**Hand-over note: gel imaging cabinet, after the visit to the molecular biology labs**

They photograph stained electrophoresis gels every day and want a bench-top gel documentation cabinet: a dark box with a UV transilluminator below and a camera above. We plan on 300 a year.

**Gels and light**
- Wet gels up to 200 × 250 mm, lit from below at 302 nm, 365 nm or in white. They also need white light from above for framing.
- No part of the gel should get less than half the light at its middle.
- Four emission filters in 50 × 5 mm rings plus an open view, changed from the computer.

**Their camera, which we must take**
- ½-inch sensor, C-mount, IEEE 1394. The motor zoom is 8–48 mm and focuses no nearer than about 1 m.
- The lens has an M55 × 0.75 front thread. It is 68 mm wide; its flat back lies 47 mm behind the optical axis and has a ¼-20 hole.
- Camera height must adjust by at least 5 mm with the box still dark.

**Use**
- Gloved hands. The door opens with 45 N at most and stays where it is left.
- UV must go off before the door's edge has opened 10 mm.
- The gel surface comes out at least 225 mm, with a pull of 20 N at most.
- People lean: allow 100 N on the gel surface, and 100 N on the open door's edge without damage or tipping.
- The UV unit lifts out without tools for cleaning.
- Wiped with water and 70% ethanol. Run-off must not reach live parts. Room at 15–35 °C.

**Place**
- Bench space 600 wide × 500 deep, door shut and cables apart, with a shelf 1,000 mm up.
- Two people carry it: 45 kg at most.
- 115 V, 60 Hz.

The maker is a sheet-metal equipment shop. It has no press tools for drawn shapes, and milled work should need no more than two set-ups.

# The design

## The light path sets the height

The zoom can't focus inside a bench cabinet. A +2 dioptre close-up lens brings its far limit to 1000/2 = 500 mm and its near limit to 1000/(2 + 1) = 333 mm. The UV glass lies 473.5 mm below that lens's front face (476 from its middle), and the white bed 447.5 mm below, so both can be focused. At 8 mm zoom the short side of the sensor sees 4.8 × 476/8 = 286 mm, enough for either side of the gel.

With the glass 218.5 mm above the bench, the roof comes to 683 mm. The body is 508 × 381 mm.

## Choices sized at the brief's limits

| Choice | Taken | Alternative | Why it loses |
|---|---|---|---|
| Camera | On the roof, over a 58 mm port | Inside | Setting its height would mean opening the door, which ends darkness and UV |
| Gel access | Drawer on ball slides, 250 mm stroke | Plain runners | About 7.2 kg at friction 0.3 drags with 21 N; the limit is 20 |
| Door | Hinged at the left | Hinged at the top | 2.4 kg × 9.81 × 0.22 m = 5 N m to hold up, against 0.7 |
| Filters | 170 mm wheel | Sliding bar | Five seats at 55 mm pitch sweep 495 mm of a 505 mm chamber, which leaves 5 mm at each end; the wheel turns within 170 |
| White light | Fold-down LED table | White tubes under the UV glass | That glass blocks visible light |

## Two wavelengths under one window

Eight 8 W tubes lie at 30 mm pitch, four for each wavelength, so each has 32 W. Two blocks of four would each sit 60 mm off centre, and strict alternation 15 mm off. Tubes 1, 4, 5, 8 and 2, 3, 6, 7 are both centred. Each set has its own ballast, and a rotary switch on the unit chooses between them.

The tubes are 288 mm long under a 210 × 260 mm window. A polished reflector with four walls throws their light upward.

## Dark when shut, no UV when open

Shell, floor, front frame, bulkhead and roof are welded into one box. Only the bay behind the bulkhead is vented, and its cables enter the chamber through glands and panel sockets.

The door squeezes a 10 mm foam strip to 7 mm. A magnetic catch holds it. At the door's edge the magnet gives 54 N, lean and stay 3 N, and the seal pushes back with 17 N: 40 N to open.

A tongue on the door is the only thing that closes the safety switch. One contact breaks the UV live and the other the relay's coil, so a welded relay can't keep the tubes lit.

## Holding a door that leans

The front leans back 7°, so weight pulls the door shut with up to 2.4 × 9.81 × 0.254 × sin 7° = 0.73 N m. A steel door would nearly triple that, so skin and liner are aluminium.

A slotted stay runs between two nylon washers under a spring of 21.2 N/mm, compressed 7.5 mm: 159 N. Two faces at friction 0.25 give 80 N. Near shut the stay's lever is only 10 mm, and the lean asks for 0.73/0.010 = 73 N; with 28 N the door would swing shut from about 2.7°. In mid-swing the lever grows to 140 mm, and the door's edge takes about 23 N to move. At 100° the lever is 110 mm, which makes 8.8 N m.

The stay's hole is reamed to leave its pin 0.05 mm. On the short lever, 0.3 mm of play would let the door's edge fall back up to 0.3 × 508/10 = 15 mm; 0.05 lets it fall 0.05 × 508/10 = 2.5 mm, to which the hinges add their own play. The sprung washer still has 0.4 mm on its pin, worth 0.4 × 508/10 = 20 mm at the door's edge. Until that is taken up only the other face holds, with 40 N, which needs a lever of 0.73/0.040 = 18 mm. The stay has that from about 12 mm of opening; nearer shut the door can fall shut until a washer with a close bore is fitted. The slot's end is the stop. There, 100 N at the edge pulls the stay with 100 × 508/109.5 = 464 N.

## A wet gel on a drawer

The 5 mm UV glass lies flush in a stainless frame, gripped by silicone cord. The unit's walls are shut; it breathes through its floor, which stands 10 mm above a welded pan. The pan holds 289 × 353 × 10 mm, about 1 litre, before liquid reaches that floor.

The unit stands over two studs. Its flex unclips and its plug unscrews by hand.

Pressed as a beam 210 mm long and wide, the glass sees (100 × 210/4)/(210 × 5²/6) = 6 MPa, and more under a fingertip. The white bed's 3 mm glass spans the same 210 mm and sees 17 MPa; whether it must be toughened is to be worked out before release. Drawn out and pressed, the slides carry 71 + 100 N, about 17 kg of their rated 25.

## Filters and camera at the port

Five seats on a 50 mm radius leave 8.6 mm between neighbours. A stepper turns the wheel through a 3:1 belt, and a notch in the rim gives the home position. Rings are loaded through the port with the camera off.

The lens is clamped to a slotted upright, whose slot ends the lift at 6 mm. A tube on its light shield stays inside a foam pad for the first 8 mm.

With the knob out, the camera could be lifted off and leave the port open to UV. A 3 mm keeper over the camera, held by two hex socket screws, stops it at 6.5 mm. The tube reaches 8 mm below the bracket's top face, so 1.5 mm of it stays in the bracket's hole, and over 1 mm when the camera is tipped. The keeper's height suits a camera body 30 mm high. The height of the labs' camera isn't given and must be measured before the keeper is bent: 1.5 mm less frees the tube, and 1.5 mm more leaves only 5 mm of lift.

The keeper doesn't stop the camera sideways. Unscrewed from its light shield by hand, the lens could slide out under it, so both M55 threads, the shield's and the close-up lens's, must be glued.

## Materials and processes

At 300 a year, laser and brake make most pieces without dedicated tools. Milled work takes two set-ups at most: the filter wheel needs one for its face and one, on an indexing head, for its rim.

| Pieces | Material | Process and what it asks |
|---|---|---|
| Shell | Steel DC01, 1.5 mm | Laser, brake, 25 mm front corners rolled; welded, powder coated |
| Floor, front frame, bulkhead, slide rails, rear cover, wheel deck, tray, UV case | DC01, 1.5 mm (rails 2) | Laser, brake (floor left flat); inside radius of one thickness |
| Roof | Steel S235, 3 mm | Laser, edge milled |
| Finger cup, catch strike, counterweight | S235 | Sawn bar; cup milled, strike drilled |
| Door skin, liner, stay rib | Aluminium 5052-H32, 1.5, 2, 3 mm | Laser; skin and liner bent; welded |
| Camera bracket and keeper, table frame, reflector | 5052-H32, 3, 2, 1 mm | Laser, brake |
| Top frame, glass ledge, door stay, shims | Stainless 304, 1 mm (stay 2) | Laser, brake where folded; stay's pin hole reamed; passivated |
| Filter wheel, light shield | Aluminium 6061-T6 | Laser then milled; turned |
| Wheel axle, bearing | Stainless 303, phosphor bronze | Turned |
| Diffuser | Soda-lime glass, 3 mm | Cut, painted underneath |
| Base gasket, foam pad, glass pad | Foam, foam, silicone | Laser cut |
| Stay spring | Spring steel | Coiled |
| Control board | FR4 | Routed, assembled |

Of the cabinet's skins, only the roof is 3 mm. The others come to about 1.6 m²; at 3 mm they would add 1.6 × 1.5 × 7.85 = 19 kg and pass 45 kg.

**Bought:** tubes, ballasts, UV glass, wire cloth, emission filters, slides, lift-off hinges, catch, safety switch, stepper and belt, LED panel and overhead bars, 12 V supply, fused inlet, connectors.

## Order of assembly

1. Weld floor, counterweight, front frame with finger cup, slide rails, shell, bulkhead and roof; coat; fit feet.
2. Build the filter deck and pass it through the door opening. It is 436 mm wide and the opening 440. Hang it from screws put in through the roof.
3. Fit electrics, keys, lamps, white table, catch, switch and seal.
4. Shim and fit the slides, then the tray with the UV unit. Close the rear.
5. Fit the stay, hang the door, and pin the stay to it while it stands open.
6. Glue the M55 threads of light shield and close-up lens. Fit gasket, bracket, pad, lens, camera, knob and keeper, and stick the warning label on the keeper.

## Check against the brief

| Target | Verdict |
|---|---|
| Gel 200 × 250 mm, three lights below, light above | Met: UV window 210 × 260, white field 210 × 310, two overhead bars |
| Half the middle's light everywhere | To be tested: 57% in the corners by estimate. Bare tubes would miss it there: 72% across them and 60% at their ends make 0.72 × 0.60 = 43% where both fall. A strip of wire cloth, 76% open, is therefore welded under the glass ledge across the middle 130 mm of the window. It dims the middle and leaves the corners, for 43/0.76 = 57%, at the cost of longer exposures. Whether the strip's edges show in the picture is to be tested too |
| Four filters and open view, by computer | Met: five seats, four with filters for 450, 535, 595 and 650 nm, each 50 nm wide, and one open. The labs' stains aren't named; rings for other bands fit the same seats |
| Their camera and lens | Focus met. Mounting met for a camera body 30 mm high; theirs is to be measured, and the keeper bent to suit. Whether the 46 mm filter opening shades the gel's corners at 8 mm zoom is to be tested |
| 5 mm height adjustment, dark | Met: 6 mm, also with UV on |
| Door 45 N, stays put | To be tested: 40 N by calculation, without the safety switch's own drag; more than 5 N of that calls for a weaker catch. Near shut, where the stay's lever is shortest, it holds with 80 N of friction against the 73 needed, a thin margin that hangs on the washers' friction: under 0.23, the spring must be stiffer. Within about 12 mm of shut, the sprung washer's play can still let it fall shut, a miss; a washer with a close bore must replace it |
| UV off within 10 mm | To be tested with the switch |
| Out 225 mm at 20 N | Travel met for the UV window: 250 mm. The white bed is hinged to the bulkhead and stays inside, a miss: it must ride on the drawer, or the labs be asked whether they can load it in place. Pull to be tested: 15.5 N by calculation over the slides' detents, without the drag of the flex |
| 100 N on gel surface | To be tested, on the UV glass and the white bed |
| 100 N on door edge | To be tested. Tipping is estimated to begin at 125 N with door and tray out. Without a counterweight it would begin at 112 N, a thin margin. The front feet stand about 0.50 m behind the door's edge, and a 2 kg steel bar is welded to the floor behind the bulkhead, 0.34 m behind those feet: (112 × 0.50 + 2 × 9.81 × 0.34)/0.50 = 125 N |
| UV unit out without tools | Met: it lifts off two studs, its flex and plug freed by hand |
| Gloved hands | To be tried: the door's finger recess is 90 × 14 mm but only 6.5 deep, and must be deepened if gloves slip |
| Wiping, run-off, 15–35 °C | Faces under the gel are glass, stainless and silicone; run-off and heat to be tested |
| 600 × 500 × 1,000 mm | Met: 512 over the hinges, 450 over the rear lens plug, 838 to the top of the camera's upright |
| 45 kg | To be weighed: about 42 kg by estimate, 2 of them the steel bar against tipping |
| 115 V, 60 Hz | Met: 70 W at most |

**A hazard still open, and trade-offs kept**
- Nothing cuts UV when the camera is off and the port open. Once the M55 threads are glued, the keeper lets the camera off only with a hex key, and a label on it, not in the model yet, must say to pull the mains plug first. Whoever skips that can still meet UV at the port. Before release, a second safety switch, held closed by the keeper, must therefore be added to break the UV live.
- Changing a filter ring takes the same hex key.
- The open door reaches about 113 mm past the left side.

design.py (build123d, millimetres) builds the pieces and their assembly, and ends with product, the parts list, where each made piece names the folder of its shop programs. Its other words: bodies: what moves as one, the first standing still; joins: how the copies of a body hold; joints: a tree, each at 0 in the pose drawn; after: joints that move first; holds_by: the pair that keeps a setting, or hand, or load; loose: taken away before the rest moves; stops: copies that meet at the end of a range; loops: pins that close a linkage; couples: gears, screws, belts and cables; followers: pushed along until they touch; springs: their two ends; cables: drawn only; order: each copy with the way it comes from, and how far; show: about six seconds of the product at work; comes_out: pulls right out; along: threaded on before the wire is fixed; yearly: how many are made in a year; spec: the ratings, loads, sizes and flows of such a product. Part 1 of 3:

FILE: design.py
"""Gel documentation cabinet. The lens looks down the z axis; the door is at -x, its hinges at +y."""
import math

from build123d import *


# Cabinet
WIDTH, DEPTH, TOP, FOOT_H, LEAN = 508, 381, 683, 10, 7
REAR, CORNER_R, HEADER_Z = 201, 25, 443
T, THIN, THICK, ROOF_T, ROOF_R = 1.5, 1, 2, 3, 2
RECESS_Z, RECESS_L, RECESS_W, RECESS_DEEP, RECESS_R = 299, 90, 14, 5, 6
CUP_L, CUP_W, CUP_T = 110, 20, 8
REAR_FLANGE, BULKHEAD_X, COVER_FLANGE, TAPE_T, TAPE_FITTED = 22, 154, 15, 3, 2
OPENING_W, SILL_Z, LINTEL_Z, JAMB_Z, JAMB_L, JAMB_W = 440, 55, 418, 330, 160, 40
WEIGHT, WEIGHT_X = (25, 408, 25), 170.5
# Door, measured square to the leaning front
DOOR_T, DOOR_GAP, KNUCKLE = 26, 3, 7
HINGE_Z, HINGE_L, HINGE_PIN, LEAF_W, LEAF_T, LEAF_HOLE_Y, LEAF_HOLES = (60, 370), 100, 4, 20, 1.5, 12.5, (8, 25, 42)
SEAL_W, SEAL_T, SEAL_R, SEAL_WINDOW = 10, 10, 2, (OPENING_W + 6, LINTEL_Z - SILL_Z + 6)
SWITCH_Z, SWITCH_W, SWITCH_L, SWITCH_SLOT, CATCH_Z, STRIKE, STRIKE_PITCH = 325, 31, 96, 14, 290, (48, 12, 10), 33
DOOR_ANGLE, STAY_Z, STAY_W, STAY_ENDS, SHOULDER_D, SHOULDER_L = 100, 405, 18, ((40, 114), (55, 14)), 8, 2.5
TAB_Y, TAB_L, TAB_W, RIB_L, RIB_W, RIB_T, TONGUE_W = -30, 240, 35, 220, 20, 3, 24
FRICTION_D, FRICTION_T, FRICTION_L, SPRING_D, SPRING_WIRE, SPRING_COILS, SPRING_FREE, STAY_PLAY = 24, 2, 20, 12.5, 1.8, 4, 21.5, 0.05
# Camera mount
BASE, BASE_X, BRACKET_T, BASE_PITCH, UPRIGHT_W, UPRIGHT_TOP = 114, -7, 3, 88, 68, 838
SLOT_W, LIFT, KNOB_Z, PAD, PAD_T, SHIELD_D, SHIELD_T = 6.6, 6, 741, 92, 3, 86, 2
KEEPER_END, KEEPER_LOW, KEEPER_SCREW_Z = -30, 805, 815
LENS_W, LENS_BACK, LENS_H, RING_H, NECK_H, CAMERA = 68, 47, 91, 5, 8, (68, 80, 30)
PORT_D, SNOUT_D, SNOUT_L, SHIELD_BORE, LENS_THREAD, LENS_THREAD_L = 58, 56, 10, 50, 55, 3.5
GASKET_T, GASKET_FITTED, SPACER_D, PAD_FITTED, PAD_BORE, DROP = 3, 2, 10, 2, 54, 0.5
# Filter wheel
DECK_HOLES_X, DECK_HOLES_Y = (-33, 145), 211
DECK_Z, DECK_W, WHEEL_D, WHEEL_T, SEATS, SEAT_R = 642, 392, 170, 6, 5, 50
FILTER_D, FILTER_T, SEAT_D, APERTURE, INDEX_R = 50, 5, 50.2, 46, 79
AXLE_D, AXLE_PLAY, SPIGOT_D, HUB_D, HUB_T, HUB_HOLES_R, AXLE_L = 8, 0.04, 10, 25, 5, 8.5, 35
BEARING_D, BEARING_THREAD, BEARING_L, CLIP_D, CLIP_T, CLIP_GROOVE = 18, 12, 10, 6, 0.7, 0.8
PULLEY_H, BELT_SPAN, MOTOR_TEETH, WHEEL_TEETH = 16, 99.2, 20, 60  # GT2 belt, 280 long
SET_SCREW_Z, FLAT_L, FLAT_DEEP = 3.5, 6, 0.5
# Tray and transilluminator
TRAY_Z, TRAY_W, TRAY_H, TRAY_FRONT, TRAY_BACK, RAIL_L, SHIM_W, SHIM_T = 76, 356, 38, -158, 134, 240, 30, 1
SLIDE_X, SLIDE_Z, SLIDE_L, SLIDE_T, TRAVEL, CABINET_HOLES, DRAWER_HOLES = -150, 98, 250, 12.7, 250, (37, 133, 229), (35, 125, 215)
BALL_D, BALL_Z, TRACKS, DRAWER_H, STOP_T = 3.2, 7.6, (30.5, 23.5), 21, 3
DETENT_BLOCK, DETENT_X, DETENT_D, DETENT_MOUTH, DETENT_SET, DETENT_LIFT, RIDGE_H, RIDGE_ANGLE = (12, 16, 10.9), 242, 5, 4.8, 0.2, 0.9, 1.2, 30
CASE_L, CASE_W, CASE_H, LID_H, WINDOW, GLASS, GLASS_T, GLASS_R = 254, 343, 130, 18, (210, 260), (230, 280), 5, 2
LID_PLAY, LID_SHOULDER, LINER_T, CORD_W, CORD_FITTED, SELECTOR_Z = 1, 3, 1, 4, 3, 45
MESH, MESH_T = (226, 130), 0.5
REFLECTOR_Z, REFLECTOR_W, REFLECTOR_H, TUBE_PITCH, TUBE_L, TUBE_Z = 62, 334, 55, 30, 288, 18  # T5 tubes, G5 caps
TUBE_SLOTS = {302: (0, 3, 4, 7), 365: (1, 2, 5, 6)}  # each set is centred under the window, and has its own ballast
# White table, as it lies lowered
TABLE_L, TABLE_W, TABLE_H, FIELD, PANEL, PANEL_T, DIFFUSER, DIFFUSER_T, DIFFUSER_R = 272, 350, 19, (210, 310), (226, 340), 6, (240, 340), 3, 4
BARREL, TABLE_DROP, BUFFER_H, TABLE_HINGE_PITCH = 11, 2, 14, 25
# Control board, and the middle of each of its connectors
BOARD_SIZE, BOARD_T, BOARD_R, BOARD_HOLES, BOARD_HOLE, STANDOFF_L = (140, 100), 1.6, 3, (130, 90), 3.2, 10
PLUGS = {"12 V": (-18, -43), "UV": (-48, -42), "lens": (22, -44), "table": (44, -44), "door": (-50, 44), "lamps": (-36, 44), "keys": (-18, 44), "home": (20, 44), "motor": (44, 44), "USB": (2, -20)}
# Keys and mains rocker
KEY_TRAVEL, COLLAR_D, COLLAR_Z, COLLAR_T, BORE_PLAY = 2.5, 13, -1.5, 1, 0.1
ROCKER_TILT, ROCKER_WELL, ROCKER_HEEL, ROCKER_PIN, POLE_PITCH, NOSE_D, NOSE_REACH, BLADE, BLADE_TILT = 9, (19.2, 13), (8.2, 3), 1.6, 6, 3, 10.5, (10, 4, 2), 10
# Springs inside bought units: wire, outside diameter, free and fitted length, active coils
SHEAR_MODULUS, SPRINGS = 79300, {"Detent": (0.6, 4.8, 15.5, 12, 8), "Key": (0.6, 8, 10.5, 8, 4), "Rocker": (0.4, 2.8, 8, 6.5, 8)}
# Mains flex, signal cable, the bundle on the wall, and the hole that clears a weld stud's flange
FLEX_D, CABLE_D, LOOM_D, STUD_CLEAR = 6.8, 5, 12, 5
# Holes for screws and self-clinching parts; ends of turned threads; room a side where one folded piece enters another
CHAMFER, RELIEF, FIT, CLINCH_L = 0.5, 1.2, 0.3, 0.9
M3_CLEAR, M4_CLEAR, M5_CLEAR, M6_CLEAR, M3_SINK, M4_SINK, CLINCH_M3, CLINCH_M4, CLINCH_M6 = 3.4, 4.5, 5.3, 6.2, 6.72, 8.96, 4.2, 5.4, 8.7

HALF, INSIDE, FLOOR_Z, CEILING = WIDTH / 2, WIDTH / 2 - T, FOOT_H + T, TOP - ROOF_T
SLOPE, COS = math.tan(math.radians(LEAN)), math.cos(math.radians(LEAN))
FRAME_X, DOOR_H, JAMB_Y = DOOR_T + KNUCKLE, HEADER_Z - 2 * DOOR_GAP, -OPENING_W / 2
FRONT_X = REAR - DEPTH - FRAME_X / COS
ROOF_X, BACK, COVER_W = FRONT_X + (CEILING - FOOT_H) * SLOPE, REAR + T, WIDTH - 2 * REAR_FLANGE - 2
TAB_Z, SPRING_FITTED = STAY_Z - SHOULDER_L + THICK + FRICTION_T, FRICTION_L - THICK - 2 * FRICTION_T
BASE_Z = TOP + GASKET_FITTED
SHIELD_Z = BASE_Z + BRACKET_T + PAD_FITTED
LENS_Z = SHIELD_Z + SHIELD_T + RING_H
KEEPER_Z = LENS_Z + LENS_H + NECK_H + CAMERA[2] + LIFT + DROP
WHEEL_Z = DECK_Z + 2 * HUB_T + PULLEY_H
CLIP_Z = -(2 * HUB_T + PULLEY_H + BEARING_L + 0.2)
FLAT_Z = SET_SCREW_Z - HUB_T - PULLEY_H
RAIL_Y, CASE_Z = TRAY_W / 2 + SLIDE_T + FIT + SHIM_T, TRAY_Z + T + FOOT_H
LID_Z = CASE_Z + CASE_H + THIN  # 476 under the close-up lens, which can focus out to 500
GLASS_BED, LEDGE, LEDGE_H = [v + 2 * (CORD_FITTED - THIN) for v in GLASS], [v + 2 * (CORD_FITTED + THIN) for v in GLASS], GLASS_T + LINER_T + THIN
PIN_X, TABLE_MID, PANEL_Z = BULKHEAD_X - BARREL / 2, -(BARREL + TABLE_L) / 2, -THICK - PANEL_T
PIN_Z = LID_Z + BUFFER_H - PANEL_Z + TABLE_DROP
FITTED = {name: row[3] for name, row in SPRINGS.items()}
TILT, RAMP, FLANK = map(math.radians, (ROCKER_TILT, RIDGE_ANGLE, BLADE_TILT))
CREST_Y = DRAWER_H / 2 - THIN - RIDGE_H
DETENT_Y = CREST_Y + DETENT_LIFT - DETENT_D / 2
CREST_X = DETENT_X + (DETENT_D / 2 - (CREST_Y - DETENT_Y) * math.cos(RAMP)) / math.sin(RAMP)
DETENT_SEAT = -FITTED["Detent"] - math.sqrt(DETENT_D**2 - (SPRINGS["Detent"][1] - 2 * SPRINGS["Detent"][0])**2) / 2
KEY_SEAT, BLADE_Z = COLLAR_Z - FITTED["Key"], -(NOSE_REACH * math.cos(TILT + FLANK) + NOSE_D / 2) / math.cos(FLANK) - BLADE[2]
X, Y, Z = Vector(1, 0, 0), Vector(0, 1, 0), Vector(0, 0, 1)
UP, DOWN = (Align.CENTER, Align.CENTER, Align.MIN), (Align.CENTER, Align.CENTER, Align.MAX)


def place(origin, way, along=None):
    return Location(Plane(origin, x_dir=along, z_dir=way))


def moved(places, rise=0, frame=Location(), flip=False):
    """The same places in another frame, raised along their own axes and perhaps turned over."""
    return [frame * p * Pos(0, 0, rise) * Rot(180 * flip, 0, 0) for p in places]


def grid(xs, ys, z=0, way=Z):
    return [place((x, y, z), way, X) for x in xs for y in ys]


def both(size):
    return -size / 2, size / 2


def spot(frame, x=0, y=0, z=0):
    return (frame * Pos(x, y, z)).position


# Where the units stand
FRONT = Pos(FRONT_X, 0, FOOT_H) * Rot(0, LEAN, 0)
CUP = place((FRAME_X, -INSIDE, RECESS_Z), -Y, -Z)
HINGES = [Pos(DOOR_T + KNUCKLE / 2, HALF, z) for z in HINGE_Z]
STAY_PINS = [Pos(x, y, z) for (x, y), z in zip(STAY_ENDS, (STAY_Z, TAB_Z))]  # on the door, on the frame
STAY, FRICTION = place(spot(STAY_PINS[0], z=-SHOULDER_L), Z, Vector(STAY_ENDS[1]) - STAY_ENDS[0]), FRONT * STAY_PINS[1] * Rot(180, 0, 0)
CATCH, STRIKER = place((DOOR_T + STRIKE[2], JAMB_Y, CATCH_Z), Y, Z), place((DOOR_T, JAMB_Y + 7, CATCH_Z), X, Z)
SWITCH = place((FRAME_X + 4 * T + SWITCH_W / 2, JAMB_Y, SWITCH_Z), Y, X)
ACTUATOR = place((DOOR_T, JAMB_Y + SWITCH_W / 2, SWITCH_Z + SWITCH_SLOT), X, Z)
KEYS, PILOT = [place((0, y, 560), -X, Y) for y in (-60, -20, 20, 60)], place((0, 0, 600), -X, Y)
KNOB = place((LENS_BACK + BRACKET_T, 0, KNOB_Z), X, Z)
WHEEL = Pos(SEAT_R, 0, WHEEL_Z) * Rot(0, 0, 180)
MOTOR = Pos(SEAT_R, BELT_SPAN, DECK_Z - T) * Rot(0, 0, 90)
SENSOR = Pos(SEAT_R + INDEX_R, 0, DECK_Z - T) * Rot(0, 0, 90)
PULLEYS = [Pos(SEAT_R, y, DECK_Z + HUB_T) for y in (0, BELT_SPAN)]
TIE = Pos(95, 50, DECK_Z)
LAMPS = [place((10, s * INSIDE, 500), -s * Y, X) for s in (-1, 1)]  # their mirror images fall outside the UV window
LOOM_CLIPS = [*[place((x, -INSIDE, 580), Y, Z) for x in (70, -85)], FRONT * place((T, -150, 595), X, Z)]
FLEX_CLIP = place((-10, -INSIDE, 370), Y, X)  # over the middle of the tray's stroke, so that the flex hangs free
SLIDES = [place((SLIDE_X, s * (RAIL_Y - SHIM_T), SLIDE_Z), -s * Y, X) for s in (-1, 1)]
DETENT = place((DETENT_X, DETENT_Y, BALL_Z), Y, X)
DETENTS = [slide * DETENT for slide in SLIDES]
RAILS = [Pos(SLIDE_X + CABINET_HOLES[1], s * RAIL_Y, FLOOR_Z) * Rot(0, 0, 90 - 90 * s) for s in (-1, 1)]
CASE, REFLECTOR, LID = Pos(0, 0, CASE_Z), Pos(0, 0, CASE_Z + REFLECTOR_Z), Pos(0, 0, LID_Z)
TUBES_X = [(k - 3.5) * TUBE_PITCH for k in range(8)]
HOLDERS = [Rot(0, 0, 90 - 90 * s) * Pos(s * x, TUBE_L / 2 + 0.5, 0) for x in TUBES_X for s in (-1, 1)]
BALLASTS = grid((-40, 30), [0], T)
SELECTOR, SELECTOR_LUG = place((-CASE_L / 2, -110, SELECTOR_Z), -X, Y), Pos(10, 0)
TABLE_PIN = Pos(PIN_X, 0, PIN_Z) * Rot(0, 90, 0)
TABLE, TABLE_HINGES_Y, TABLE_KNOB = TABLE_PIN * Pos(0, 0, -TABLE_DROP), both(220), place((-250, TABLE_W / 2, -12.5), Y, X)
SUPPLY = place((BULKHEAD_X + T, -40, 170), X, -Z)
BOARD = place((BULKHEAD_X + STANDOFF_L, 60, 400), X, Y)
INLET, LENS_SOCKET, USB_SOCKET = (place((BACK, y, 90), X, Y) for y in (-150, 160, 110))
INLET_TABS = [Pos(x, y, -24) * Rot(0, 0, 180 * (y < 14)) for x, y in ((-7, -15.5), (7, -15.5), (0, -11.5), (-4, 10.5), (4, 10.5), (-4, 17.5), (4, 17.5))]  # L, N, earth; into the switch; out of it
PIVOT, POLES, ROCKER_PINS = Pos(0, 14, 2), grid([0], both(POLE_PITCH)), grid([0], both(ROCKER_WELL[1]), way=Y)
ROCKER = INLET * PIVOT * Rot(0, -ROCKER_TILT, 0)
FLEX_IN = place((105, -CASE_W / 2, SELECTOR_Z), -Y, X)
GLANDS = [place((BULKHEAD_X + T, y, z), X) for y, z in ((-205, 600), (40, 195), (-205, 565), (-205, 530))]  # for the loom, the table, the pilot lamp and the interlock's mains pair
DECK_SOCKET, UV_SOCKET = place((BULKHEAD_X, 50, 560), -X, Y), place((BULKHEAD_X, -205, 400), -X, Y)
EARTHS = {  # a stud for each end of each earth lead; host: its frame, its thickness, places
    "Bulkhead": (Location(), T, [place((BULKHEAD_X + T, y, 160), X, -Z) for y in (-190, -165, -140, -115)]),
    "Rear cover": (Location(), T, [place((REAR, -100, 130), -X, -Z)]),
    "UV case": (CASE, T, [place((108, y, T), Z, Y) for y in (-70, 90)]),
    "Top frame": (LID, THIN, [place((113, 155, -THIN), -Z, -X)]),
    "Front frame": (FRONT, T, [place((FRAME_X + T, 190, LINTEL_Z + 12), X, -Z)]),
    "Door liner": (FRONT, THICK, [place((DOOR_T, 170, 385), X, -Z)]),
}

# Where the screws go: on the face of the piece that takes the thread, pointing out of it
FEET = grid((REAR - DEPTH + 13, REAR - 25), both(WIDTH - 60), FOOT_H, -Z)
COVER_SCREWS = [place((REAR, y, z), X) for y in both(WIDTH - 26) for z in range(30, 661, 210)]
FRAME_SCREWS = [place((FRAME_X, HALF - LEAF_HOLE_Y, z - dz), -X) for z in HINGE_Z for dz in LEAF_HOLES]
DOOR_SCREWS = [place((DOOR_T, HALF - LEAF_HOLE_Y, z + dz), X) for z in HINGE_Z for dz in LEAF_HOLES]
CATCH_HOLES, SWITCH_HOLES, STRIKE_HOLES, ACTUATOR_HOLES = grid(both(39), [6.4]), grid(both(20), [-33]), grid(both(STRIKE_PITCH), [0]), grid((12, 24), [0])
LINER_SCREWS, ACTUATOR_SCREWS = DOOR_SCREWS + moved(STRIKE_HOLES, frame=STRIKER), moved(ACTUATOR_HOLES, frame=ACTUATOR)
JAMB_SCREWS, SWITCH_SCREWS = moved(CATCH_HOLES, frame=CATCH), moved(SWITCH_HOLES, frame=SWITCH)
BASE_SCREWS = grid([BASE_X + x for x in both(BASE_PITCH)], both(BASE_PITCH))
KEEPER_SCREWS = [place((LENS_BACK, y, KEEPER_SCREW_Z), X) for y in both(40)]
DECK_SCREWS = grid(DECK_HOLES_X, both(2 * DECK_HOLES_Y), CEILING)
MOTOR_HOLES, SENSOR_HOLES, LAMP_HOLES = grid(both(31), both(31)), grid(both(20), [0], 0, -Z), grid(both(170), [0])
UNDER_DECK, WALL_STUDS = moved(SENSOR_HOLES, frame=SENSOR), [*[lamp * p for lamp in LAMPS for p in LAMP_HOLES], *LOOM_CLIPS, FLEX_CLIP]
HUB_SCREWS = PolarLocations(HUB_HOLES_R, 3).locations
SEAT_PLACES = PolarLocations(SEAT_R, SEATS).locations
PLUNGERS = [seat * place((SEAT_D / 2, 0, WHEEL_T / 2), X, Y) for seat in SEAT_PLACES]
RAIL_SCREWS = [s * Pos(x, 0) for s in SLIDES for x in CABINET_HOLES]
TRAY_SCREWS = moved([s * Pos(x, 0, SLIDE_T + FIT) for s in SLIDES for x in DRAWER_HOLES], flip=True)
TRAY_STUDS, CASE_FEET, BALLAST_HOLES = grid([0], both(300)), grid(both(220), both(310)), grid([0], both(190))
BALLAST_SCREWS = [b * p for b in BALLASTS for p in BALLAST_HOLES]
REFLECTOR_SCREWS = [place((s * (CASE_L / 2 - T - FIT), y, REFLECTOR_Z + 35), s * X) for s in (-1, 1) for y in both(240)]
LID_SCREWS = [place((x, s * CASE_W / 2, CASE_H - 9), s * Y) for s in (-1, 1) for x in both(120)]
TABLE_STUDS = grid([-PIN_X + x for x in both(170)], both(326), 0, -Z)
TABLE_SCREWS = [place((-BARREL / 2, y + dy, TABLE_DROP - TABLE_HINGE_PITCH / 2), X) for y in TABLE_HINGES_Y for dy in both(TABLE_HINGE_PITCH)]
WALL_SCREWS = [place((BULKHEAD_X, p.position.Y, PIN_Z - TABLE_HINGE_PITCH / 2), -X) for p in TABLE_SCREWS]
BUFFERS, WALL_BUFFERS = grid([-215], both(310), PANEL_Z), [place((BULKHEAD_X, y, PIN_Z + 240), X) for y in both(324)]
INLET_HOLES, SUPPLY_HOLES, BOARD_SCREWS = grid(both(40), [0]), grid(both(74), both(62), 0, -Z), grid((0, *both(BOARD_HOLES[0])), both(BOARD_HOLES[1]))


def bent(plane, points, t, length):
    """Sheet whose middle follows the points, with an inside radius of its thickness."""
    with BuildPart() as sheet:
        with BuildSketch(plane):
            with BuildLine():
                FilletPolyline(*points, radius=1.5 * t)
            trace(line_width=t)
        extrude(amount=length / 2, both=True)
    return sheet.part


def channel(plane, width, height, t, length):
    side = (width - t) / 2
    return bent(plane, [(-side, height), (-side, t / 2), (side, t / 2), (side, height)], t, length)


def pan(length, width, height, t):
    """A box folded up from z = 0. Its corners are drawn open, also where they are welded shut"""
    with BuildPart() as box:
        add(channel(Plane.XZ, length, height, t, width - 6 * t))
        add(channel(Plane.YZ, width, height, t, length - 6 * t))
        with BuildSketch(Plane.XY.offset(3 * t)):
            Rectangle(length, width)
            Rectangle(length - 2 * t, width - 2 * t, mode=Mode.SUBTRACT)
            with GridLocations(length - t, width - t, 2, 2):
                Rectangle(t + 0.6, t + 0.6, mode=Mode.SUBTRACT)
        extrude(amount=height - 3 * t)
    return box.part


def drills(places, d, reach=4):
    return [p * Solid.make_cylinder(d / 2, 2 * reach, Plane.XY.offset(-reach)) for p in places]


def stud_holes(host):
    return drills(EARTHS[host][2], 4)


def groove(d, low, high):
    with BuildPart() as ring:
        with BuildSketch(Plane.XY.offset(low)):
            Circle(d)
            Circle(d / 2, mode=Mode.SUBTRACT)
        extrude(amount=high - low)
    return ring.part


def nose(back, inset):
    """Plan of the rounded front, from its face to x = back."""
    with BuildSketch() as plan:
        with Locations((inset, 0)):
            Rectangle(back - inset, WIDTH - 2 * inset, align=(Align.MIN, Align.CENTER))
        fillet(plan.vertices().group_by(Axis.X)[0], CORNER_R - inset)
    return plan.sketch


def hull(inset):
    """The cabinet's outside, or the room within its wall."""
    front = FRONT_X + inset / COS
    with BuildPart() as body:
        with BuildSketch(Plane.XZ):
            Polygon((front, FOOT_H), (REAR - inset, FOOT_H), (REAR - inset, CEILING), (front + (CEILING - FOOT_H) * SLOPE, CEILING), align=None)
        extrude(amount=HALF - inset, both=True)
        fillet(body.edges().filter_by(Axis.Z), 2 * T - inset)
        fillet(body.edges().filter_by(Axis((0, 0, 0), (SLOPE, 0, 1))), CORNER_R - inset)
    return body.part


def cup_block():
    with BuildPart() as block:
        Box(CUP_L, CUP_W, CUP_T, align=(Align.CENTER, Align.MIN, Align.MAX))
    return block.part


def make_shell():
    with BuildPart() as shell:
        add(hull(0))
        add(hull(T), mode=Mode.SUBTRACT)
        with Locations((REAR, 0, 0)):
            Box(4 * T, WIDTH - 2 * REAR_FLANGE, TOP, align=UP, mode=Mode.SUBTRACT)
        with Locations(FRONT * Pos(FRAME_X, 0, HEADER_Z)):  # room for the door
            Box(100, WIDTH + 2, TOP, align=(Align.MAX, Align.CENTER, Align.MAX), mode=Mode.SUBTRACT)
        add([FRONT * CUP * slab((RECESS_L, 2 * RECESS_W), T, RECESS_R + RECESS_DEEP), *drills(moved(KEYS, frame=FRONT), 16.2), *drills([FRONT * PILOT], 10.2), *drills(COVER_SCREWS, CLINCH_M3)], mode=Mode.SUBTRACT)
    return shell.part


def make_roof():
    """It reaches over the rear cover, so that spills drip past the seam."""
    with BuildPart() as roof:
        with BuildSketch(Plane.XY.offset(CEILING)) as plan:
            add(Pos(ROOF_X, 0) * nose(BACK - ROOF_X, 0))
            fillet(plan.vertices().group_by(Axis.X)[-1], 2 * T)
        extrude(amount=ROOF_T)
        fillet(roof.edges().group_by(Axis.Z)[-1], ROOF_R)
        add(drills([Pos(0, 0, TOP)], PORT_D) + drills(moved(BASE_SCREWS, TOP), CLINCH_M4), mode=Mode.SUBTRACT)
        with Locations(*moved(DECK_SCREWS, ROOF_T)):
            CounterSinkHole(M3_CLEAR / 2, M3_SINK / 2, ROOF_T, 90)
    return roof.part


def make_floor():
    front = REAR - DEPTH + T / COS + T * SLOPE
    with BuildPart() as floor:
        with BuildSketch(Plane.XY.offset(FOOT_H)) as plan:
            with Locations((front, 0)):
                Rectangle(REAR - T - front, 2 * INSIDE, align=(Align.MIN, Align.CENTER))
            fillet(plan.vertices().group_by(Axis.X)[-1], T)
        extrude(amount=T)
        add(drills(FEET, CLINCH_M6), mode=Mode.SUBTRACT)
    return floor.part


def make_counterweight():
    """It keeps the cabinet on its feet when someone leans on the open door."""
    with BuildPart() as bar:
        with Locations((WEIGHT_X, 0, FLOOR_Z)):
            Box(*WEIGHT, align=UP)
    return bar.part


def make_front_frame():
    """Its top flange closes the underside of the header; the jamb carries catch and interlock, the tab under the lintel the stay."""
    mid = FRAME_X + T / 2
    with BuildPart() as frame:
        add(bent(Plane.XZ, [(mid, (FRAME_X + T) * SLOPE), (mid, HEADER_Z + T / 2), (CORNER_R + 1, HEADER_Z + T / 2)], T, 2 * INSIDE))
        with BuildSketch(Plane.XY.offset(HEADER_Z)):
            add(nose(CORNER_R + 1, T))
        extrude(amount=T)
        with BuildSketch(Plane.YZ.offset(FRAME_X)):
            with Locations((0, (SILL_Z + LINTEL_Z) / 2)):
                RectangleRounded(OPENING_W, LINTEL_Z - SILL_Z, 3)
            with Locations((JAMB_Y, JAMB_Z)):
                Rectangle(6 * T, JAMB_L + 2 * T)  # bend relief
        extrude(amount=T, mode=Mode.SUBTRACT)
        add(bent(Plane.XY.offset(JAMB_Z), [(mid, JAMB_Y - 4 * T), (mid, JAMB_Y - T / 2), (FRAME_X + JAMB_W, JAMB_Y - T / 2)], T, JAMB_L))
        add(bent(Plane.XZ.offset(-TAB_Y), [(mid, LINTEL_Z + 1), (mid, TAB_Z + T / 2), (FRAME_X + TAB_W, TAB_Z + T / 2)], T, TAB_L))
        add([CUP * cup_block(), *drills(FRAME_SCREWS + JAMB_SCREWS, CLINCH_M3), *drills(SWITCH_SCREWS, CLINCH_M4), *drills(STAY_PINS[1:], M6_CLEAR), *stud_holes("Front frame")], mode=Mode.SUBTRACT)
    return frame.part


def make_finger_cup():
    with BuildPart() as cup:
        add(cup_block())
        with BuildSketch(Plane.XY.offset(-RECESS_DEEP)):
            RectangleRounded(RECESS_L - 2 * RECESS_DEEP, 2 * (RECESS_W - RECESS_DEEP), RECESS_R)
        extrude(amount=RECESS_DEEP, taper=-45, mode=Mode.SUBTRACT)
    return cup.part


def make_bulkhead():
    """The chamber's back wall; the electrics hang behind it."""
    with BuildPart() as wall:
        add(channel(Plane((BULKHEAD_X, 0, (FLOOR_Z + CEILING) / 2), x_dir=Y, z_dir=-Z), 2 * INSIDE, 18, T, CEILING - FLOOR_Z))
        add(drills(WALL_SCREWS, M4_CLEAR) + drills(moved(SUPPLY_HOLES, frame=SUPPLY), M3_CLEAR) + drills(moved(BOARD_SCREWS, -STANDOFF_L, BOARD), CLINCH_M3), mode=Mode.SUBTRACT)
        add(drills([*GLANDS, DECK_SOCKET, UV_SOCKET], 16.2) + stud_holes("Bulkhead"), mode=Mode.SUBTRACT)
    return wall.part


def make_slide_rail():
    """With floor and side wall it forms a closed box."""
    mid, top = THICK / 2, SLIDE_Z - FLOOR_Z + 22
    with BuildPart() as rail:
        add(bent(Plane.YZ, [(INSIDE - RAIL_Y, top), (mid, top), (mid, mid), (28, mid)], THICK, RAIL_L))
        add(drills(moved(RAIL_SCREWS[3:], -SHIM_T, RAILS[1].inverse()), CLINCH_M4), mode=Mode.SUBTRACT)
    return rail.part


def make_slide_shim():
    """Also cut 0.5, 1.5 and 2 thick: the fitter takes the pair that leaves each slide 12.7 to 13.2 in the coated cabinet."""
    with BuildPart() as shim:
        add(Pos(CABINET_HOLES[1], 0) * slab((RAIL_L - 20, SHIM_W), SHIM_T, 2))
        add(drills(grid(CABINET_HOLES, [0]), M4_CLEAR), mode=Mode.SUBTRACT)
    return shim.part


def make_rear_cover():
    """Its flanges stiffen the free edges; the upper one carries a seal against the roof."""
    low, high = FLOOR_Z + 1, CEILING - TAPE_FITTED
    with BuildPart() as cover:
        add(channel(Plane((BACK, 0, (low + high) / 2), x_dir=Z, z_dir=-Y), high - low, COVER_FLANGE, T, COVER_W))
        add(place((REAR, 0, (low + high) / 2), X, Y) * slab((WIDTH - 8, high - low - 6 * T), T, 3))
        with BuildSketch(Plane.YZ.offset(REAR)):
            with Locations((0, 260), (0, 490)), GridLocations(70, 12, 5, 3):
                SlotOverall(55, 3)
            with Locations((INLET.position.Y, INLET.position.Z)):
                RectangleRounded(27.5, 47.5, 1)
        extrude(amount=T, mode=Mode.SUBTRACT)
        add(drills(COVER_SCREWS, M3_CLEAR + 2 * FIT) + drills(moved(INLET_HOLES, frame=INLET), M3_CLEAR) + drills([LENS_SOCKET], 16.2) + drills([USB_SOCKET], 22.2) + stud_holes("Rear cover"), mode=Mode.SUBTRACT)
    return cover.part


def make_door_skin():
    """Rolled from sheet, so its top and bottom edges are dressed welds and not formed rounds"""
    with BuildPart() as skin:
        with BuildSketch(Plane.XY.offset(DOOR_GAP)):
            add(nose(DOOR_T, 0))
            add(nose(DOOR_T, T), mode=Mode.SUBTRACT)
        extrude(amount=DOOR_H)
    return skin.part


def make_door_liner():
    """Its flanges close the door's top and bottom."""
    with BuildPart() as liner:
        add(channel(Plane((DOOR_T, 0, HEADER_Z / 2), x_dir=Z, z_dir=-Y), DOOR_H, DOOR_T - T, THICK, WIDTH - 2 * T))
        with BuildSketch():
            add(nose(DOOR_T, T))
        extrude(amount=HEADER_Z, mode=Mode.INTERSECT)
        with Locations((DOOR_T, STAY_ENDS[0][1], STAY_Z + RIB_T / 2)):
            Box(4 * T, TONGUE_W + FIT, RIB_T + FIT, mode=Mode.SUBTRACT)
        add(drills(LINER_SCREWS, CLINCH_M3) + drills(ACTUATOR_SCREWS, CLINCH_M4) + stud_holes("Door liner"), mode=Mode.SUBTRACT)
    return liner.part


def make_stay_rib():
    """Stiffens the door from within; its tongue comes through the liner and carries the stay."""
    back = DOOR_T - THICK - STAY_ENDS[0][0]
    with BuildPart() as rib:
        with BuildSketch() as plan:
            with Locations((back, 0)):
                Rectangle(RIB_W, RIB_L, align=(Align.MAX, Align.CENTER))
                Rectangle(STAY_W / 2 - back, TONGUE_W, align=(Align.MIN, Align.CENTER))
            fillet(plan.vertices().group_by(Axis.X)[-1], 6)
            Circle(M5_CLEAR / 2, mode=Mode.SUBTRACT)
        extrude(amount=RIB_T)
    return rib.part


def make_door_stay():
    """It slides with 80 N between two sprung nylon washers, which holds the door to within about 12 mm of shut; nearer, the sprung washer's play can let it fall shut. Its pin hole is reamed. The end of its slot is the stop."""
    on_door, on_frame = (Vector(end) - spot(HINGES[0]) for end in STAY_ENDS)
    shut, taut = ((on_door.rotate(Axis.Z, -angle) - on_frame).length for angle in (0, DOOR_ANGLE))
    with BuildPart() as stay:
        with BuildSketch():
            SlotCenterPoint((taut / 2, 0), (0, 0), STAY_W)
            SlotCenterPoint(((shut - 3 + taut - FIT / 2) / 2, 0), (shut - 3, 0), SHOULDER_D + FIT, mode=Mode.SUBTRACT)
            Circle((SHOULDER_D + STAY_PLAY) / 2, mode=Mode.SUBTRACT)
        extrude(amount=THICK)
    return stay.part


def make_stay_spring():
    return turned((SPRING_D, 0, SPRING_FITTED), bore=SPRING_D - 2 * SPRING_WIRE)


def make_catch_strike():
    """Bare steel for the magnet, thick enough to reach it across the seal."""
    with BuildPart() as strike:
        Box(*STRIKE, align=UP)
        with Locations(*moved(STRIKE_HOLES, STRIKE[2])):
            CounterSinkHole(M3_CLEAR / 2, M3_SINK / 2, STRIKE[2], 90)
    return strike.part


def frame_of(outer, inner, t, r=2):
    with BuildPart() as ring:
        with BuildSketch():
            RectangleRounded(*outer, r)
            RectangleRounded(*inner, r, mode=Mode.SUBTRACT)
        extrude(amount=t)
    return ring.part


def make_camera_bracket():
    mid, tangent = LENS_BACK + BRACKET_T / 2, LENS_BACK - BRACKET_T
    with BuildPart() as bracket:
        with BuildSketch():
            with Locations((BASE_X, 0)):
                RectangleRounded(BASE, BASE, 1)
            with Locations((tangent - 2, 0)):
                Rectangle(10, UPRIGHT_W + 2 * BRACKET_T, align=(Align.MIN, Align.CENTER), mode=Mode.SUBTRACT)  # bend relief
            Circle(PORT_D / 2, mode=Mode.SUBTRACT)
        extrude(amount=BRACKET_T)
        add(bent(Plane.XZ, [(tangent - 3, BRACKET_T / 2), (mid, BRACKET_T / 2), (mid, UPRIGHT_TOP - BASE_Z)], BRACKET_T, UPRIGHT_W))
        with BuildSketch(Plane.YZ.offset(LENS_BACK)):
            with Locations((0, KNOB_Z - BASE_Z + (LIFT - DROP) / 2)):
                SlotCenterToCenter(LIFT + DROP, SLOT_W, rotation=90)
        extrude(amount=BRACKET_T, mode=Mode.SUBTRACT)
        add(drills(moved(KEEPER_SCREWS, frame=Pos(0, 0, -BASE_Z)), M4_CLEAR), mode=Mode.SUBTRACT)
        with Locations(*moved(BASE_SCREWS, BRACKET_T)):
            CounterSinkHole(M4_CLEAR / 2, M4_SINK / 2, BRACKET_T, 90)
    return bracket.part


def make_camera_keeper():
    """With the knob out, it still keeps the shield's snout in the bracket's hole, so the port opens only to a hex key."""
    mid, top = LENS_BACK - BRACKET_T / 2, KEEPER_Z + BRACKET_T / 2
    with BuildPart() as keeper:
        add(bent(Plane.XZ, [(mid, KEEPER_LOW), (mid, top), (KEEPER_END, top)], BRACKET_T, UPRIGHT_W))
        fillet(keeper.edges().filter_by(Axis.Z).group_by(Axis.X)[0], 6)
        add(drills(KEEPER_SCREWS, CLINCH_M4), mode=Mode.SUBTRACT)
    return keeper.part


def make_base_gasket():
    """Sponge rubber; the screws clamp through spacers in its holes."""
    with BuildPart() as gasket:
        with BuildSketch():
            with Locations((BASE_X, 0)):
                RectangleRounded(BASE - 4, BASE - 4, 2)
            with Locations(*BASE_SCREWS):
                Circle(SPACER_D / 2 + FIT, mode=Mode.SUBTRACT)
            Circle(PORT_D / 2, mode=Mode.SUBTRACT)
        extrude(amount=GASKET_T)
    return gasket.part


def make_foam_pad():
    """Its bore hugs the shield's snout, and keeps light out until the camera is raised by 8."""
    with BuildPart() as pad:
        with BuildSketch() as plan:
            with Locations((-3, 0)):
                Rectangle(PAD, PAD)
            chamfer(plan.vertices(), 16)
            Circle(PAD_BORE / 2, mode=Mode.SUBTRACT)
        extrude(amount=PAD_T)
    return pad.part


def make_light_shield():
    with BuildPart() as shield:
        Cylinder(SHIELD_D / 2, SHIELD_T, align=UP)
        Cylinder(SNOUT_D / 2, SNOUT_L, align=DOWN)
        Cylinder(LENS_THREAD / 2, SHIELD_T + LENS_THREAD_L, align=UP)  # M55 x 0.75 filter thread
        chamfer(shield.edges().filter_by(GeomType.CIRCLE).sort_by(Axis.Z)[::5], CHAMFER)
        add(groove(LENS_THREAD - 1.2, SHIELD_T, SHIELD_T + RELIEF), mode=Mode.SUBTRACT)
        Hole(SHIELD_BORE / 2)
    return shield.part


def make_wheel_deck():
    side, floor, top, edge = (DECK_W - T) / 2, DECK_Z - T / 2, CEILING - T / 2, DECK_HOLES_Y + 7
    front, back = DECK_HOLES_X[0] - 9, BULKHEAD_X - 1
    with BuildPart() as deck:
        add(bent(Plane.YZ.offset((front + back) / 2), [(-edge, top), (-side, top), (-side, floor), (side, floor), (side, top), (edge, top)], T, back - front))
        add(bent(Plane.XZ, [(front + 1, floor), (front - 2.5 * T, floor), (front - 2.5 * T, top)], T, DECK_W - 6 * T))
        add(drills([Pos(0, 0, DECK_Z)], 66) + drills([Pos(SEAT_R, 0, DECK_Z), SENSOR], BEARING_THREAD + 0.2), mode=Mode.SUBTRACT)
        add(drills(DECK_SCREWS + UNDER_DECK, CLINCH_M3) + drills([TIE * Pos(0, y) for y in both(9.2)], 4.5), mode=Mode.SUBTRACT)
        with BuildSketch(Plane(MOTOR)):  # slots, to tighten the belt
            SlotCenterToCenter(3, 22.4)
            with Locations(*MOTOR_HOLES):
                SlotCenterToCenter(3, M3_CLEAR)
        extrude(amount=T, mode=Mode.SUBTRACT)
    return deck.part


def make_filter_wheel():
    """With the camera lifted off, a filter ring drops through the roof port into its seat, where a ball plunger grips it; it is pushed out from the chamber."""
    with BuildPart() as wheel:
        Cylinder(WHEEL_D / 2, WHEEL_T, align=UP)
        with Locations(*moved(SEAT_PLACES, WHEEL_T)):
            CounterBoreHole(APERTURE / 2, SEAT_D / 2, FILTER_T)
        add(drills(PLUNGERS, 3, 12), mode=Mode.SUBTRACT)
        add(drills(HUB_SCREWS, M3_CLEAR, WHEEL_T) + drills([Pos()], SPIGOT_D, WHEEL_T), mode=Mode.SUBTRACT)
        with BuildSketch():  # the notch that the home sensor finds
            SlotCenterPoint((-WHEEL_D / 2, 0), (-INDEX_R, 0), 6)
        extrude(amount=WHEEL_T, mode=Mode.SUBTRACT)
    return wheel.part


def make_wheel_axle():
    with BuildPart() as axle:
        Cylinder((SPIGOT_D - AXLE_PLAY) / 2, HUB_T, align=UP)
        Cylinder(HUB_D / 2, HUB_T, align=DOWN)
        Cylinder((AXLE_D - AXLE_PLAY) / 2, HUB_T + AXLE_L, align=DOWN)
        chamfer(axle.edges().filter_by(GeomType.CIRCLE).sort_by(Axis.Z)[::5], CHAMFER)
        with Locations((FLAT_DEEP - AXLE_D / 2, 0, FLAT_Z)):
            Box(2, AXLE_D, FLAT_L, align=(Align.MAX, Align.CENTER, Align.CENTER), mode=Mode.SUBTRACT)
        add([groove(CLIP_D, CLIP_Z - CLIP_GROOVE, CLIP_Z), *drills(HUB_SCREWS, 3, HUB_T)], mode=Mode.SUBTRACT)
    return axle.part


def make_wheel_bearing():
    with BuildPart() as bearing:
        Cylinder(BEARING_D / 2, HUB_T, align=UP)
        Cylinder(BEARING_THREAD / 2, BEARING_L, align=DOWN)
        chamfer(bearing.edges().sort_by(Axis.Z)[0], CHAMFER)
        add(groove(BEARING_THREAD - 1.5, -RELIEF, 0), mode=Mode.SUBTRACT)
        Hole(AXLE_D / 2)
    return bearing.part


def make_tray():
    """A welded pan that catches what runs off the transilluminator, which stands in it on two studs and lifts out. Its front wall is the pull."""
    with BuildPart() as tray:
        add(Pos((TRAY_FRONT + TRAY_BACK) / 2, 0, TRAY_Z) * pan(TRAY_BACK - TRAY_FRONT, TRAY_W, TRAY_H, T))
        add(drills(TRAY_SCREWS, CLINCH_M4) + drills(moved(TRAY_STUDS, TRAY_Z), 4), mode=Mode.SUBTRACT)
    return tray.part


def make_uv_case():
    """The walls are shut against run-off and light; it breathes and drains through its floor."""
    with BuildPart() as case:
        add(pan(CASE_L, CASE_W, CASE_H, T))
        with BuildSketch(), GridLocations(160, 12, 2, 15):
            SlotOverall(30, 3)
        extrude(amount=T, mode=Mode.SUBTRACT)
        add(drills(LID_SCREWS + BALLAST_SCREWS, CLINCH_M3) + drills(REFLECTOR_SCREWS, M3_CLEAR + FIT) + drills(TRAY_STUDS, M5_CLEAR), mode=Mode.SUBTRACT)
        add(drills([SELECTOR], 10.2) + drills([SELECTOR * SELECTOR_LUG], 3.2) + drills([FLEX_IN], 16.2) + stud_holes("UV case"), mode=Mode.SUBTRACT)
    return case.part


def make_reflector():
    """Its four walls even out the field, and keep unfiltered light from the vents."""
    with BuildPart() as reflector:
        add(Pos(0, 0, -THIN) * pan(CASE_L - 2 * (T + FIT), REFLECTOR_W, REFLECTOR_H, THIN))
        with Locations(*HOLDERS), Locations((0, 4.5)):
            Box(12.2, 7.2, 4, mode=Mode.SUBTRACT)
        add(drills(moved(REFLECTOR_SCREWS, frame=Pos(0, 0, -REFLECTOR_Z)), CLINCH_M3), mode=Mode.SUBTRACT)
    return reflector.part


def make_top_frame():
    """It lies on the rim of the case. Its screws tighten on their shoulders, and leave the skirt its play."""
    with BuildPart() as lid:
        add(Rot(180, 0, 0) * pan(CASE_L + 2 * (THIN + LID_PLAY), CASE_W + 2 * (THIN + LID_PLAY), LID_H, THIN))
        Box(*LEDGE, THIN, align=DOWN, mode=Mode.SUBTRACT)
        add(drills(moved(LID_SCREWS, frame=Pos(0, 0, CASE_Z - LID_Z)), M4_CLEAR) + stud_holes("Top frame"), mode=Mode.SUBTRACT)
    return lid.part


def make_glass_ledge():
    """Welded all round into the top frame. The glass lies on it, flush with the top."""
    with BuildPart() as ledge:
        add(pan(*LEDGE, LEDGE_H, THIN))
        add(slab(WINDOW, THIN, 2), mode=Mode.SUBTRACT)
    return ledge.part


def slab(size, t, r):
    with BuildPart() as plate:
        with BuildSketch():
            RectangleRounded(*size, r)
        extrude(amount=t)
    return plate.part


def make_glass_pad():
    return frame_of(GLASS_BED, WINDOW, LINER_T)


def make_table_frame():
    with BuildPart() as table:
        add(Pos(TABLE_MID, 0) * Rot(180, 0, 0) * pan(TABLE_L, TABLE_W, TABLE_H, THICK))
        with BuildSketch():
            with Locations((-PIN_X, 0)):
                RectangleRounded(*FIELD, 3)
        extrude(amount=-THICK, mode=Mode.SUBTRACT)
        add(drills(TABLE_STUDS, 3) + drills([*TABLE_SCREWS, TABLE_KNOB], M4_CLEAR), mode=Mode.SUBTRACT)
    return table.part


def make_diffuser():
    """Glass, painted opal white underneath. It covers window and studs, so the wet face has no joint."""
    return slab(DIFFUSER, DIFFUSER_T, DIFFUSER_R)


def make_control_board():
    with BuildPart() as board:
        add(slab(BOARD_SIZE, BOARD_T, BOARD_R))
        add(drills(BOARD_SCREWS, BOARD_HOLE), mode=Mode.SUBTRACT)
    return board.part


def turned(*steps, bore=0):
    """A round part from steps of (diameter, from, to)."""
    with BuildPart() as part:
        for d, low, high in steps:
            with Locations((0, 0, low)):
                Cylinder(d / 2, high - low, align=UP)
        if bore:
            Hole(bore / 2)
    return part.part


def screw(d, length, kind):
    """ISO 7045 pan head, ISO 7380 button head, ISO 10642 countersunk, or a slide's wafer head."""
    head, high = {"pan": (5.6, 2.4), "button": (1.9 * d, 0.55 * d), "sunk": (2.24 * d, 0), "wafer": (8, 1.6)}[kind]
    with BuildPart() as part:
        if high:
            Cylinder(head / 2, high, align=UP)
            fillet(part.edges().sort_by(Axis.Z)[-1], 0.6 * high)
        else:
            Cone(d / 2, head / 2, (head - d) / 2, align=DOWN)
        Cylinder(d / 2, length, align=DOWN)
        with BuildSketch(Plane.XY.offset(high)):
            if kind == "pan":
                Rectangle(3, 0.7)
                Rectangle(0.7, 3)
            else:
                RegularPolygon(0.32 * d, 6, major_radius=False)
        extrude(amount=-0.4 * d, mode=Mode.SUBTRACT)
    return part.part


def nut(d, flats, high):
    with BuildPart() as part:
        with BuildSketch():
            RegularPolygon(flats / 2, 6, major_radius=False)
            Circle(d / 2, mode=Mode.SUBTRACT)
        extrude(amount=high)
    return part.part


def lock_nut(d, flats, high, overall):
    return nut(d, flats, high) + turned((0.94 * flats, high, overall), bore=d)


def set_screw(d):
    return turned((0.7 * d, -5, -4.5), (d, -4.5, 0))


def buffer(d, high, stud=0):
    with BuildPart() as part:
        Cone(0.42 * d, d / 2, high, align=DOWN)
        if stud:
            Cylinder(3, stud, align=UP)
    return part.part


def make_door_seal():
    """Semi-closed EPDM of the softest grade: 2 kPa at its squeeze of 30%, 33 N in all."""
    return frame_of([v + 2 * SEAL_W for v in SEAL_WINDOW], SEAL_WINDOW, SEAL_T, SEAL_R)


def make_glass_gasket():
    """Squeezed by 25% between the glass's edge and the ledge's wall: it seals, and grips the glass with 250 N."""
    inner = [v - CORD_W + CORD_FITTED for v in GLASS]
    return frame_of([v + 2 * CORD_W for v in inner], inner, GLASS_T, GLASS_R)


def make_table_lamp():
    return Pos(-PIN_X, 0, PANEL_Z) * slab(PANEL, PANEL_T, 4) - drills(TABLE_STUDS, 4, 20)


def make_camera():
    with BuildPart() as camera:
        Box(*CAMERA, align=UP)
        fillet(camera.edges().filter_by(Axis.Z), 3)
        fillet(camera.edges().filter_by(Plane.XY), 2)
        add(Pos(0, 0, CAMERA[2] / 2) * frame_of([v + 1 for v in CAMERA[:2]], [v - 1.2 for v in CAMERA[:2]], 0.5, 2.4) & Pos(0, 3) * slab((2 * CAMERA[0], CAMERA[1]), CAMERA[2], 1), mode=Mode.SUBTRACT)  # seam of the case
        add(place((0, 3 - CAMERA[1] / 2, CAMERA[2] / 2), Y, X) * frame_of([v + 1 for v in CAMERA[::2]], [v - 1.4 for v in CAMERA[::2]], 0.5), mode=Mode.SUBTRACT)  # seam of the end cap
        add(turned((32, 3 - NECK_H, -2.5), (30, -2.5, -1.5), (32, -1.5, 0)))
        add([turned((25.4, 3 - NECK_H, 3 - NECK_H + 17.526)), *drills([place((-CAMERA[0] / 2, 0, 4), X)], 3), socket_plug(0)], mode=Mode.SUBTRACT)  # C-mount, down to the sensor
    return camera.part


def socket_plug(inset):
    """The outline of the camera's IEEE 1394a socket."""
    with BuildPart() as plug:
        with BuildSketch(Plane.XZ.offset(CAMERA[1] / 2)) as face:
            with Locations((1, CAMERA[2] - 9)):
                Rectangle(13.5 - 2 * inset, 8 - 2 * inset)
            chamfer(face.vertices().group_by(Axis.X)[-1], 2.5 - 0.6 * inset)
        extrude(amount=inset - 9)
    return plug.part


def make_camera_socket():
    return socket_plug(0) - socket_plug(0.9) + place((0.5, 1 - CAMERA[1] / 2, CAMERA[2] - 9), Y, X) * slab((7, 1.6), 7.5, 0.3)


def make_zoom_lens():
    with BuildPart() as lens:
        with BuildSketch() as plan:
            Rectangle(LENS_BACK, LENS_W, align=(Align.MIN, Align.CENTER))
            chamfer(plan.vertices().group_by(Axis.X)[-1], 10)
            Circle(LENS_W / 2)
        extrude(amount=LENS_H)
        chamfer(lens.edges().group_by(Axis.Z)[-1] + lens.edges().group_by(Axis.Z)[0], 1.2)
        with BuildSketch(Plane.XY.offset(LENS_H - 5)):  # seam of the cap
            Circle(LENS_W)
            offset(plan.sketch, -0.6, mode=Mode.SUBTRACT)
        extrude(amount=0.6, mode=Mode.SUBTRACT)
        with Locations(*[Rot(0, 0, a) * Pos(LENS_W / 2, 0) for a in (115, -115)]):  # seams of the cover
            Box(1, 0.6, LENS_H - 5, align=UP, mode=Mode.SUBTRACT)
        add(turned((50, LENS_H, LENS_H + 1), (36, LENS_H, LENS_H + 3), (25.4, LENS_H, LENS_H + 6.8)))  # C-mount
        add(place((0.9 - LENS_W / 2, 0, LENS_H - 10), -X) * scale(screw(3, 3, "pan"), 0.8, mode=Mode.PRIVATE))  # cover screw
        add(place((10, -LENS_W / 2, 40), Y, X) * slab((21, 70), 0.4, 2), mode=Mode.SUBTRACT)  # recess for the label
        add(place((22, LENS_W / 2, LENS_H - 9), Y) * turned((8, -1, 2)))  # cable outlet
        add([turned((LENS_THREAD, 0, LENS_THREAD_L + FIT)), *drills([place((LENS_BACK, 0, KNOB_Z - LENS_Z), X)], 6.35, 9)], mode=Mode.SUBTRACT)  # 1/4-20 tripod thread
    return lens.part


def make_close_up_lens():
    return turned((PORT_D, 0, RING_H), (LENS_THREAD, RING_H, RING_H + LENS_THREAD_L)) - turned((LENS_THREAD, 0, LENS_THREAD_L + FIT))

def make_clamp_knob():
    with BuildPart() as knob:
        with BuildSketch(Plane.XY.offset(12)) as lobes:
            RectangleRounded(41, 14, 4)
            RectangleRounded(14, 41, 4)
            fillet(lobes.vertices().sort_by_distance((0, 0))[:4], 6)
        extrude(amount=14)
        fillet(knob.edges().group_by(Axis.Z)[-1] + knob.edges().group_by(Axis.Z)[0], 1.2)
        add(turned((15, 0, 12), (6.35, -9.5, 0)))  # 1/4-20 stud
    return knob.part


def make_hinge_leaf(side):
    """Drawn shut; side 1 is the frame's leaf, whose pin stands up for the door to be hung on."""
    with BuildPart() as leaf:
        with Locations((side * (KNUCKLE - LEAF_T) / 2, -LEAF_W / 2, -side * HINGE_L / 4)):
            Box(LEAF_T, LEAF_W, HINGE_L / 2)
        Cylinder(KNUCKLE / 2, HINGE_L / 2, align=DOWN if side > 0 else UP)
        add(turned((HINGE_PIN, 0, 18) if side > 0 else (HINGE_PIN + 0.1, 0, HINGE_L)), mode=Mode.ADD if side > 0 else Mode.SUBTRACT)
        add(drills([place((0, -LEAF_HOLE_Y, -side * z), X) for z in LEAF_HOLES], M3_CLEAR), mode=Mode.SUBTRACT)
    return leaf.part


def make_shoulder_screw(d, length, shoulder, head):
    return turned((d, -length, 0), (SHOULDER_D, 0, shoulder), (13, shoulder, shoulder + head)) - Pos(0, 0, shoulder + head / 3) * (nut(2, d - 2, head) + turned((2, 0, head)))


def make_magnetic_catch():
    with BuildPart() as catch:
        add(Pos(0, 7.9) * slab((50, 14.2), 3, 3))
        with Locations((0, 7.9, 7)):
            Box(27, 14.2, 14)
            with Locations((0, -6.9, -4.25), (0, -6.9, 4.25)):
                Box(23, 2, 1.5)  # poles
        with BuildSketch(), Locations(*CATCH_HOLES), Locations((0, 1.5)):  # the slots' ends bear on the screws, so the door can't drive it back
            SlotOverall(6, 3.5, rotation=90)
        extrude(amount=3, mode=Mode.SUBTRACT)
    return catch.part


def make_interlock_switch():
    """Only the door's tongue closes it, and ends 3 short of the slot's floor. One contact breaks the UV live, the other the relay's coil."""
    with BuildPart() as switch:
        add(Pos(0, -SWITCH_L / 2) * slab((SWITCH_W, SWITCH_L), SWITCH_W, 2))
        with Locations((-SWITCH_W / 2, -SWITCH_SLOT, SWITCH_W / 2)):
            Box(50, 5, 19, mode=Mode.SUBTRACT)
        add(place((0, -SWITCH_L, SWITCH_W / 2), -Y) * turned((24, 0, 22)))  # gland for two cables
        add(drills(SWITCH_HOLES, 4.3, SWITCH_W), mode=Mode.SUBTRACT)
    return switch.part


def make_interlock_tongue():
    return bent(Plane.XZ, [(30, 1.5), (0, 1.5), (0, 35)], 3, 16) - drills(ACTUATOR_HOLES, M5_CLEAR)


def make_clip(d):
    """The cable snaps in and out by hand."""
    with BuildPart() as clip:
        with BuildSketch(Plane.XZ), Locations((-d / 2 - 6, d / 2 + 2)):
            Circle(d / 2 + 1.2)
            Circle(d / 2, mode=Mode.SUBTRACT)
            Rectangle(0.6 * d, d, align=(Align.CENTER, Align.MIN), mode=Mode.SUBTRACT)
        extrude(amount=5, both=True)
        add(Pos(-d / 2, 0) * slab((d + 12, 10), 2, 1))
        add(drills([Pos()], STUD_CLEAR), mode=Mode.SUBTRACT)
    return clip.part
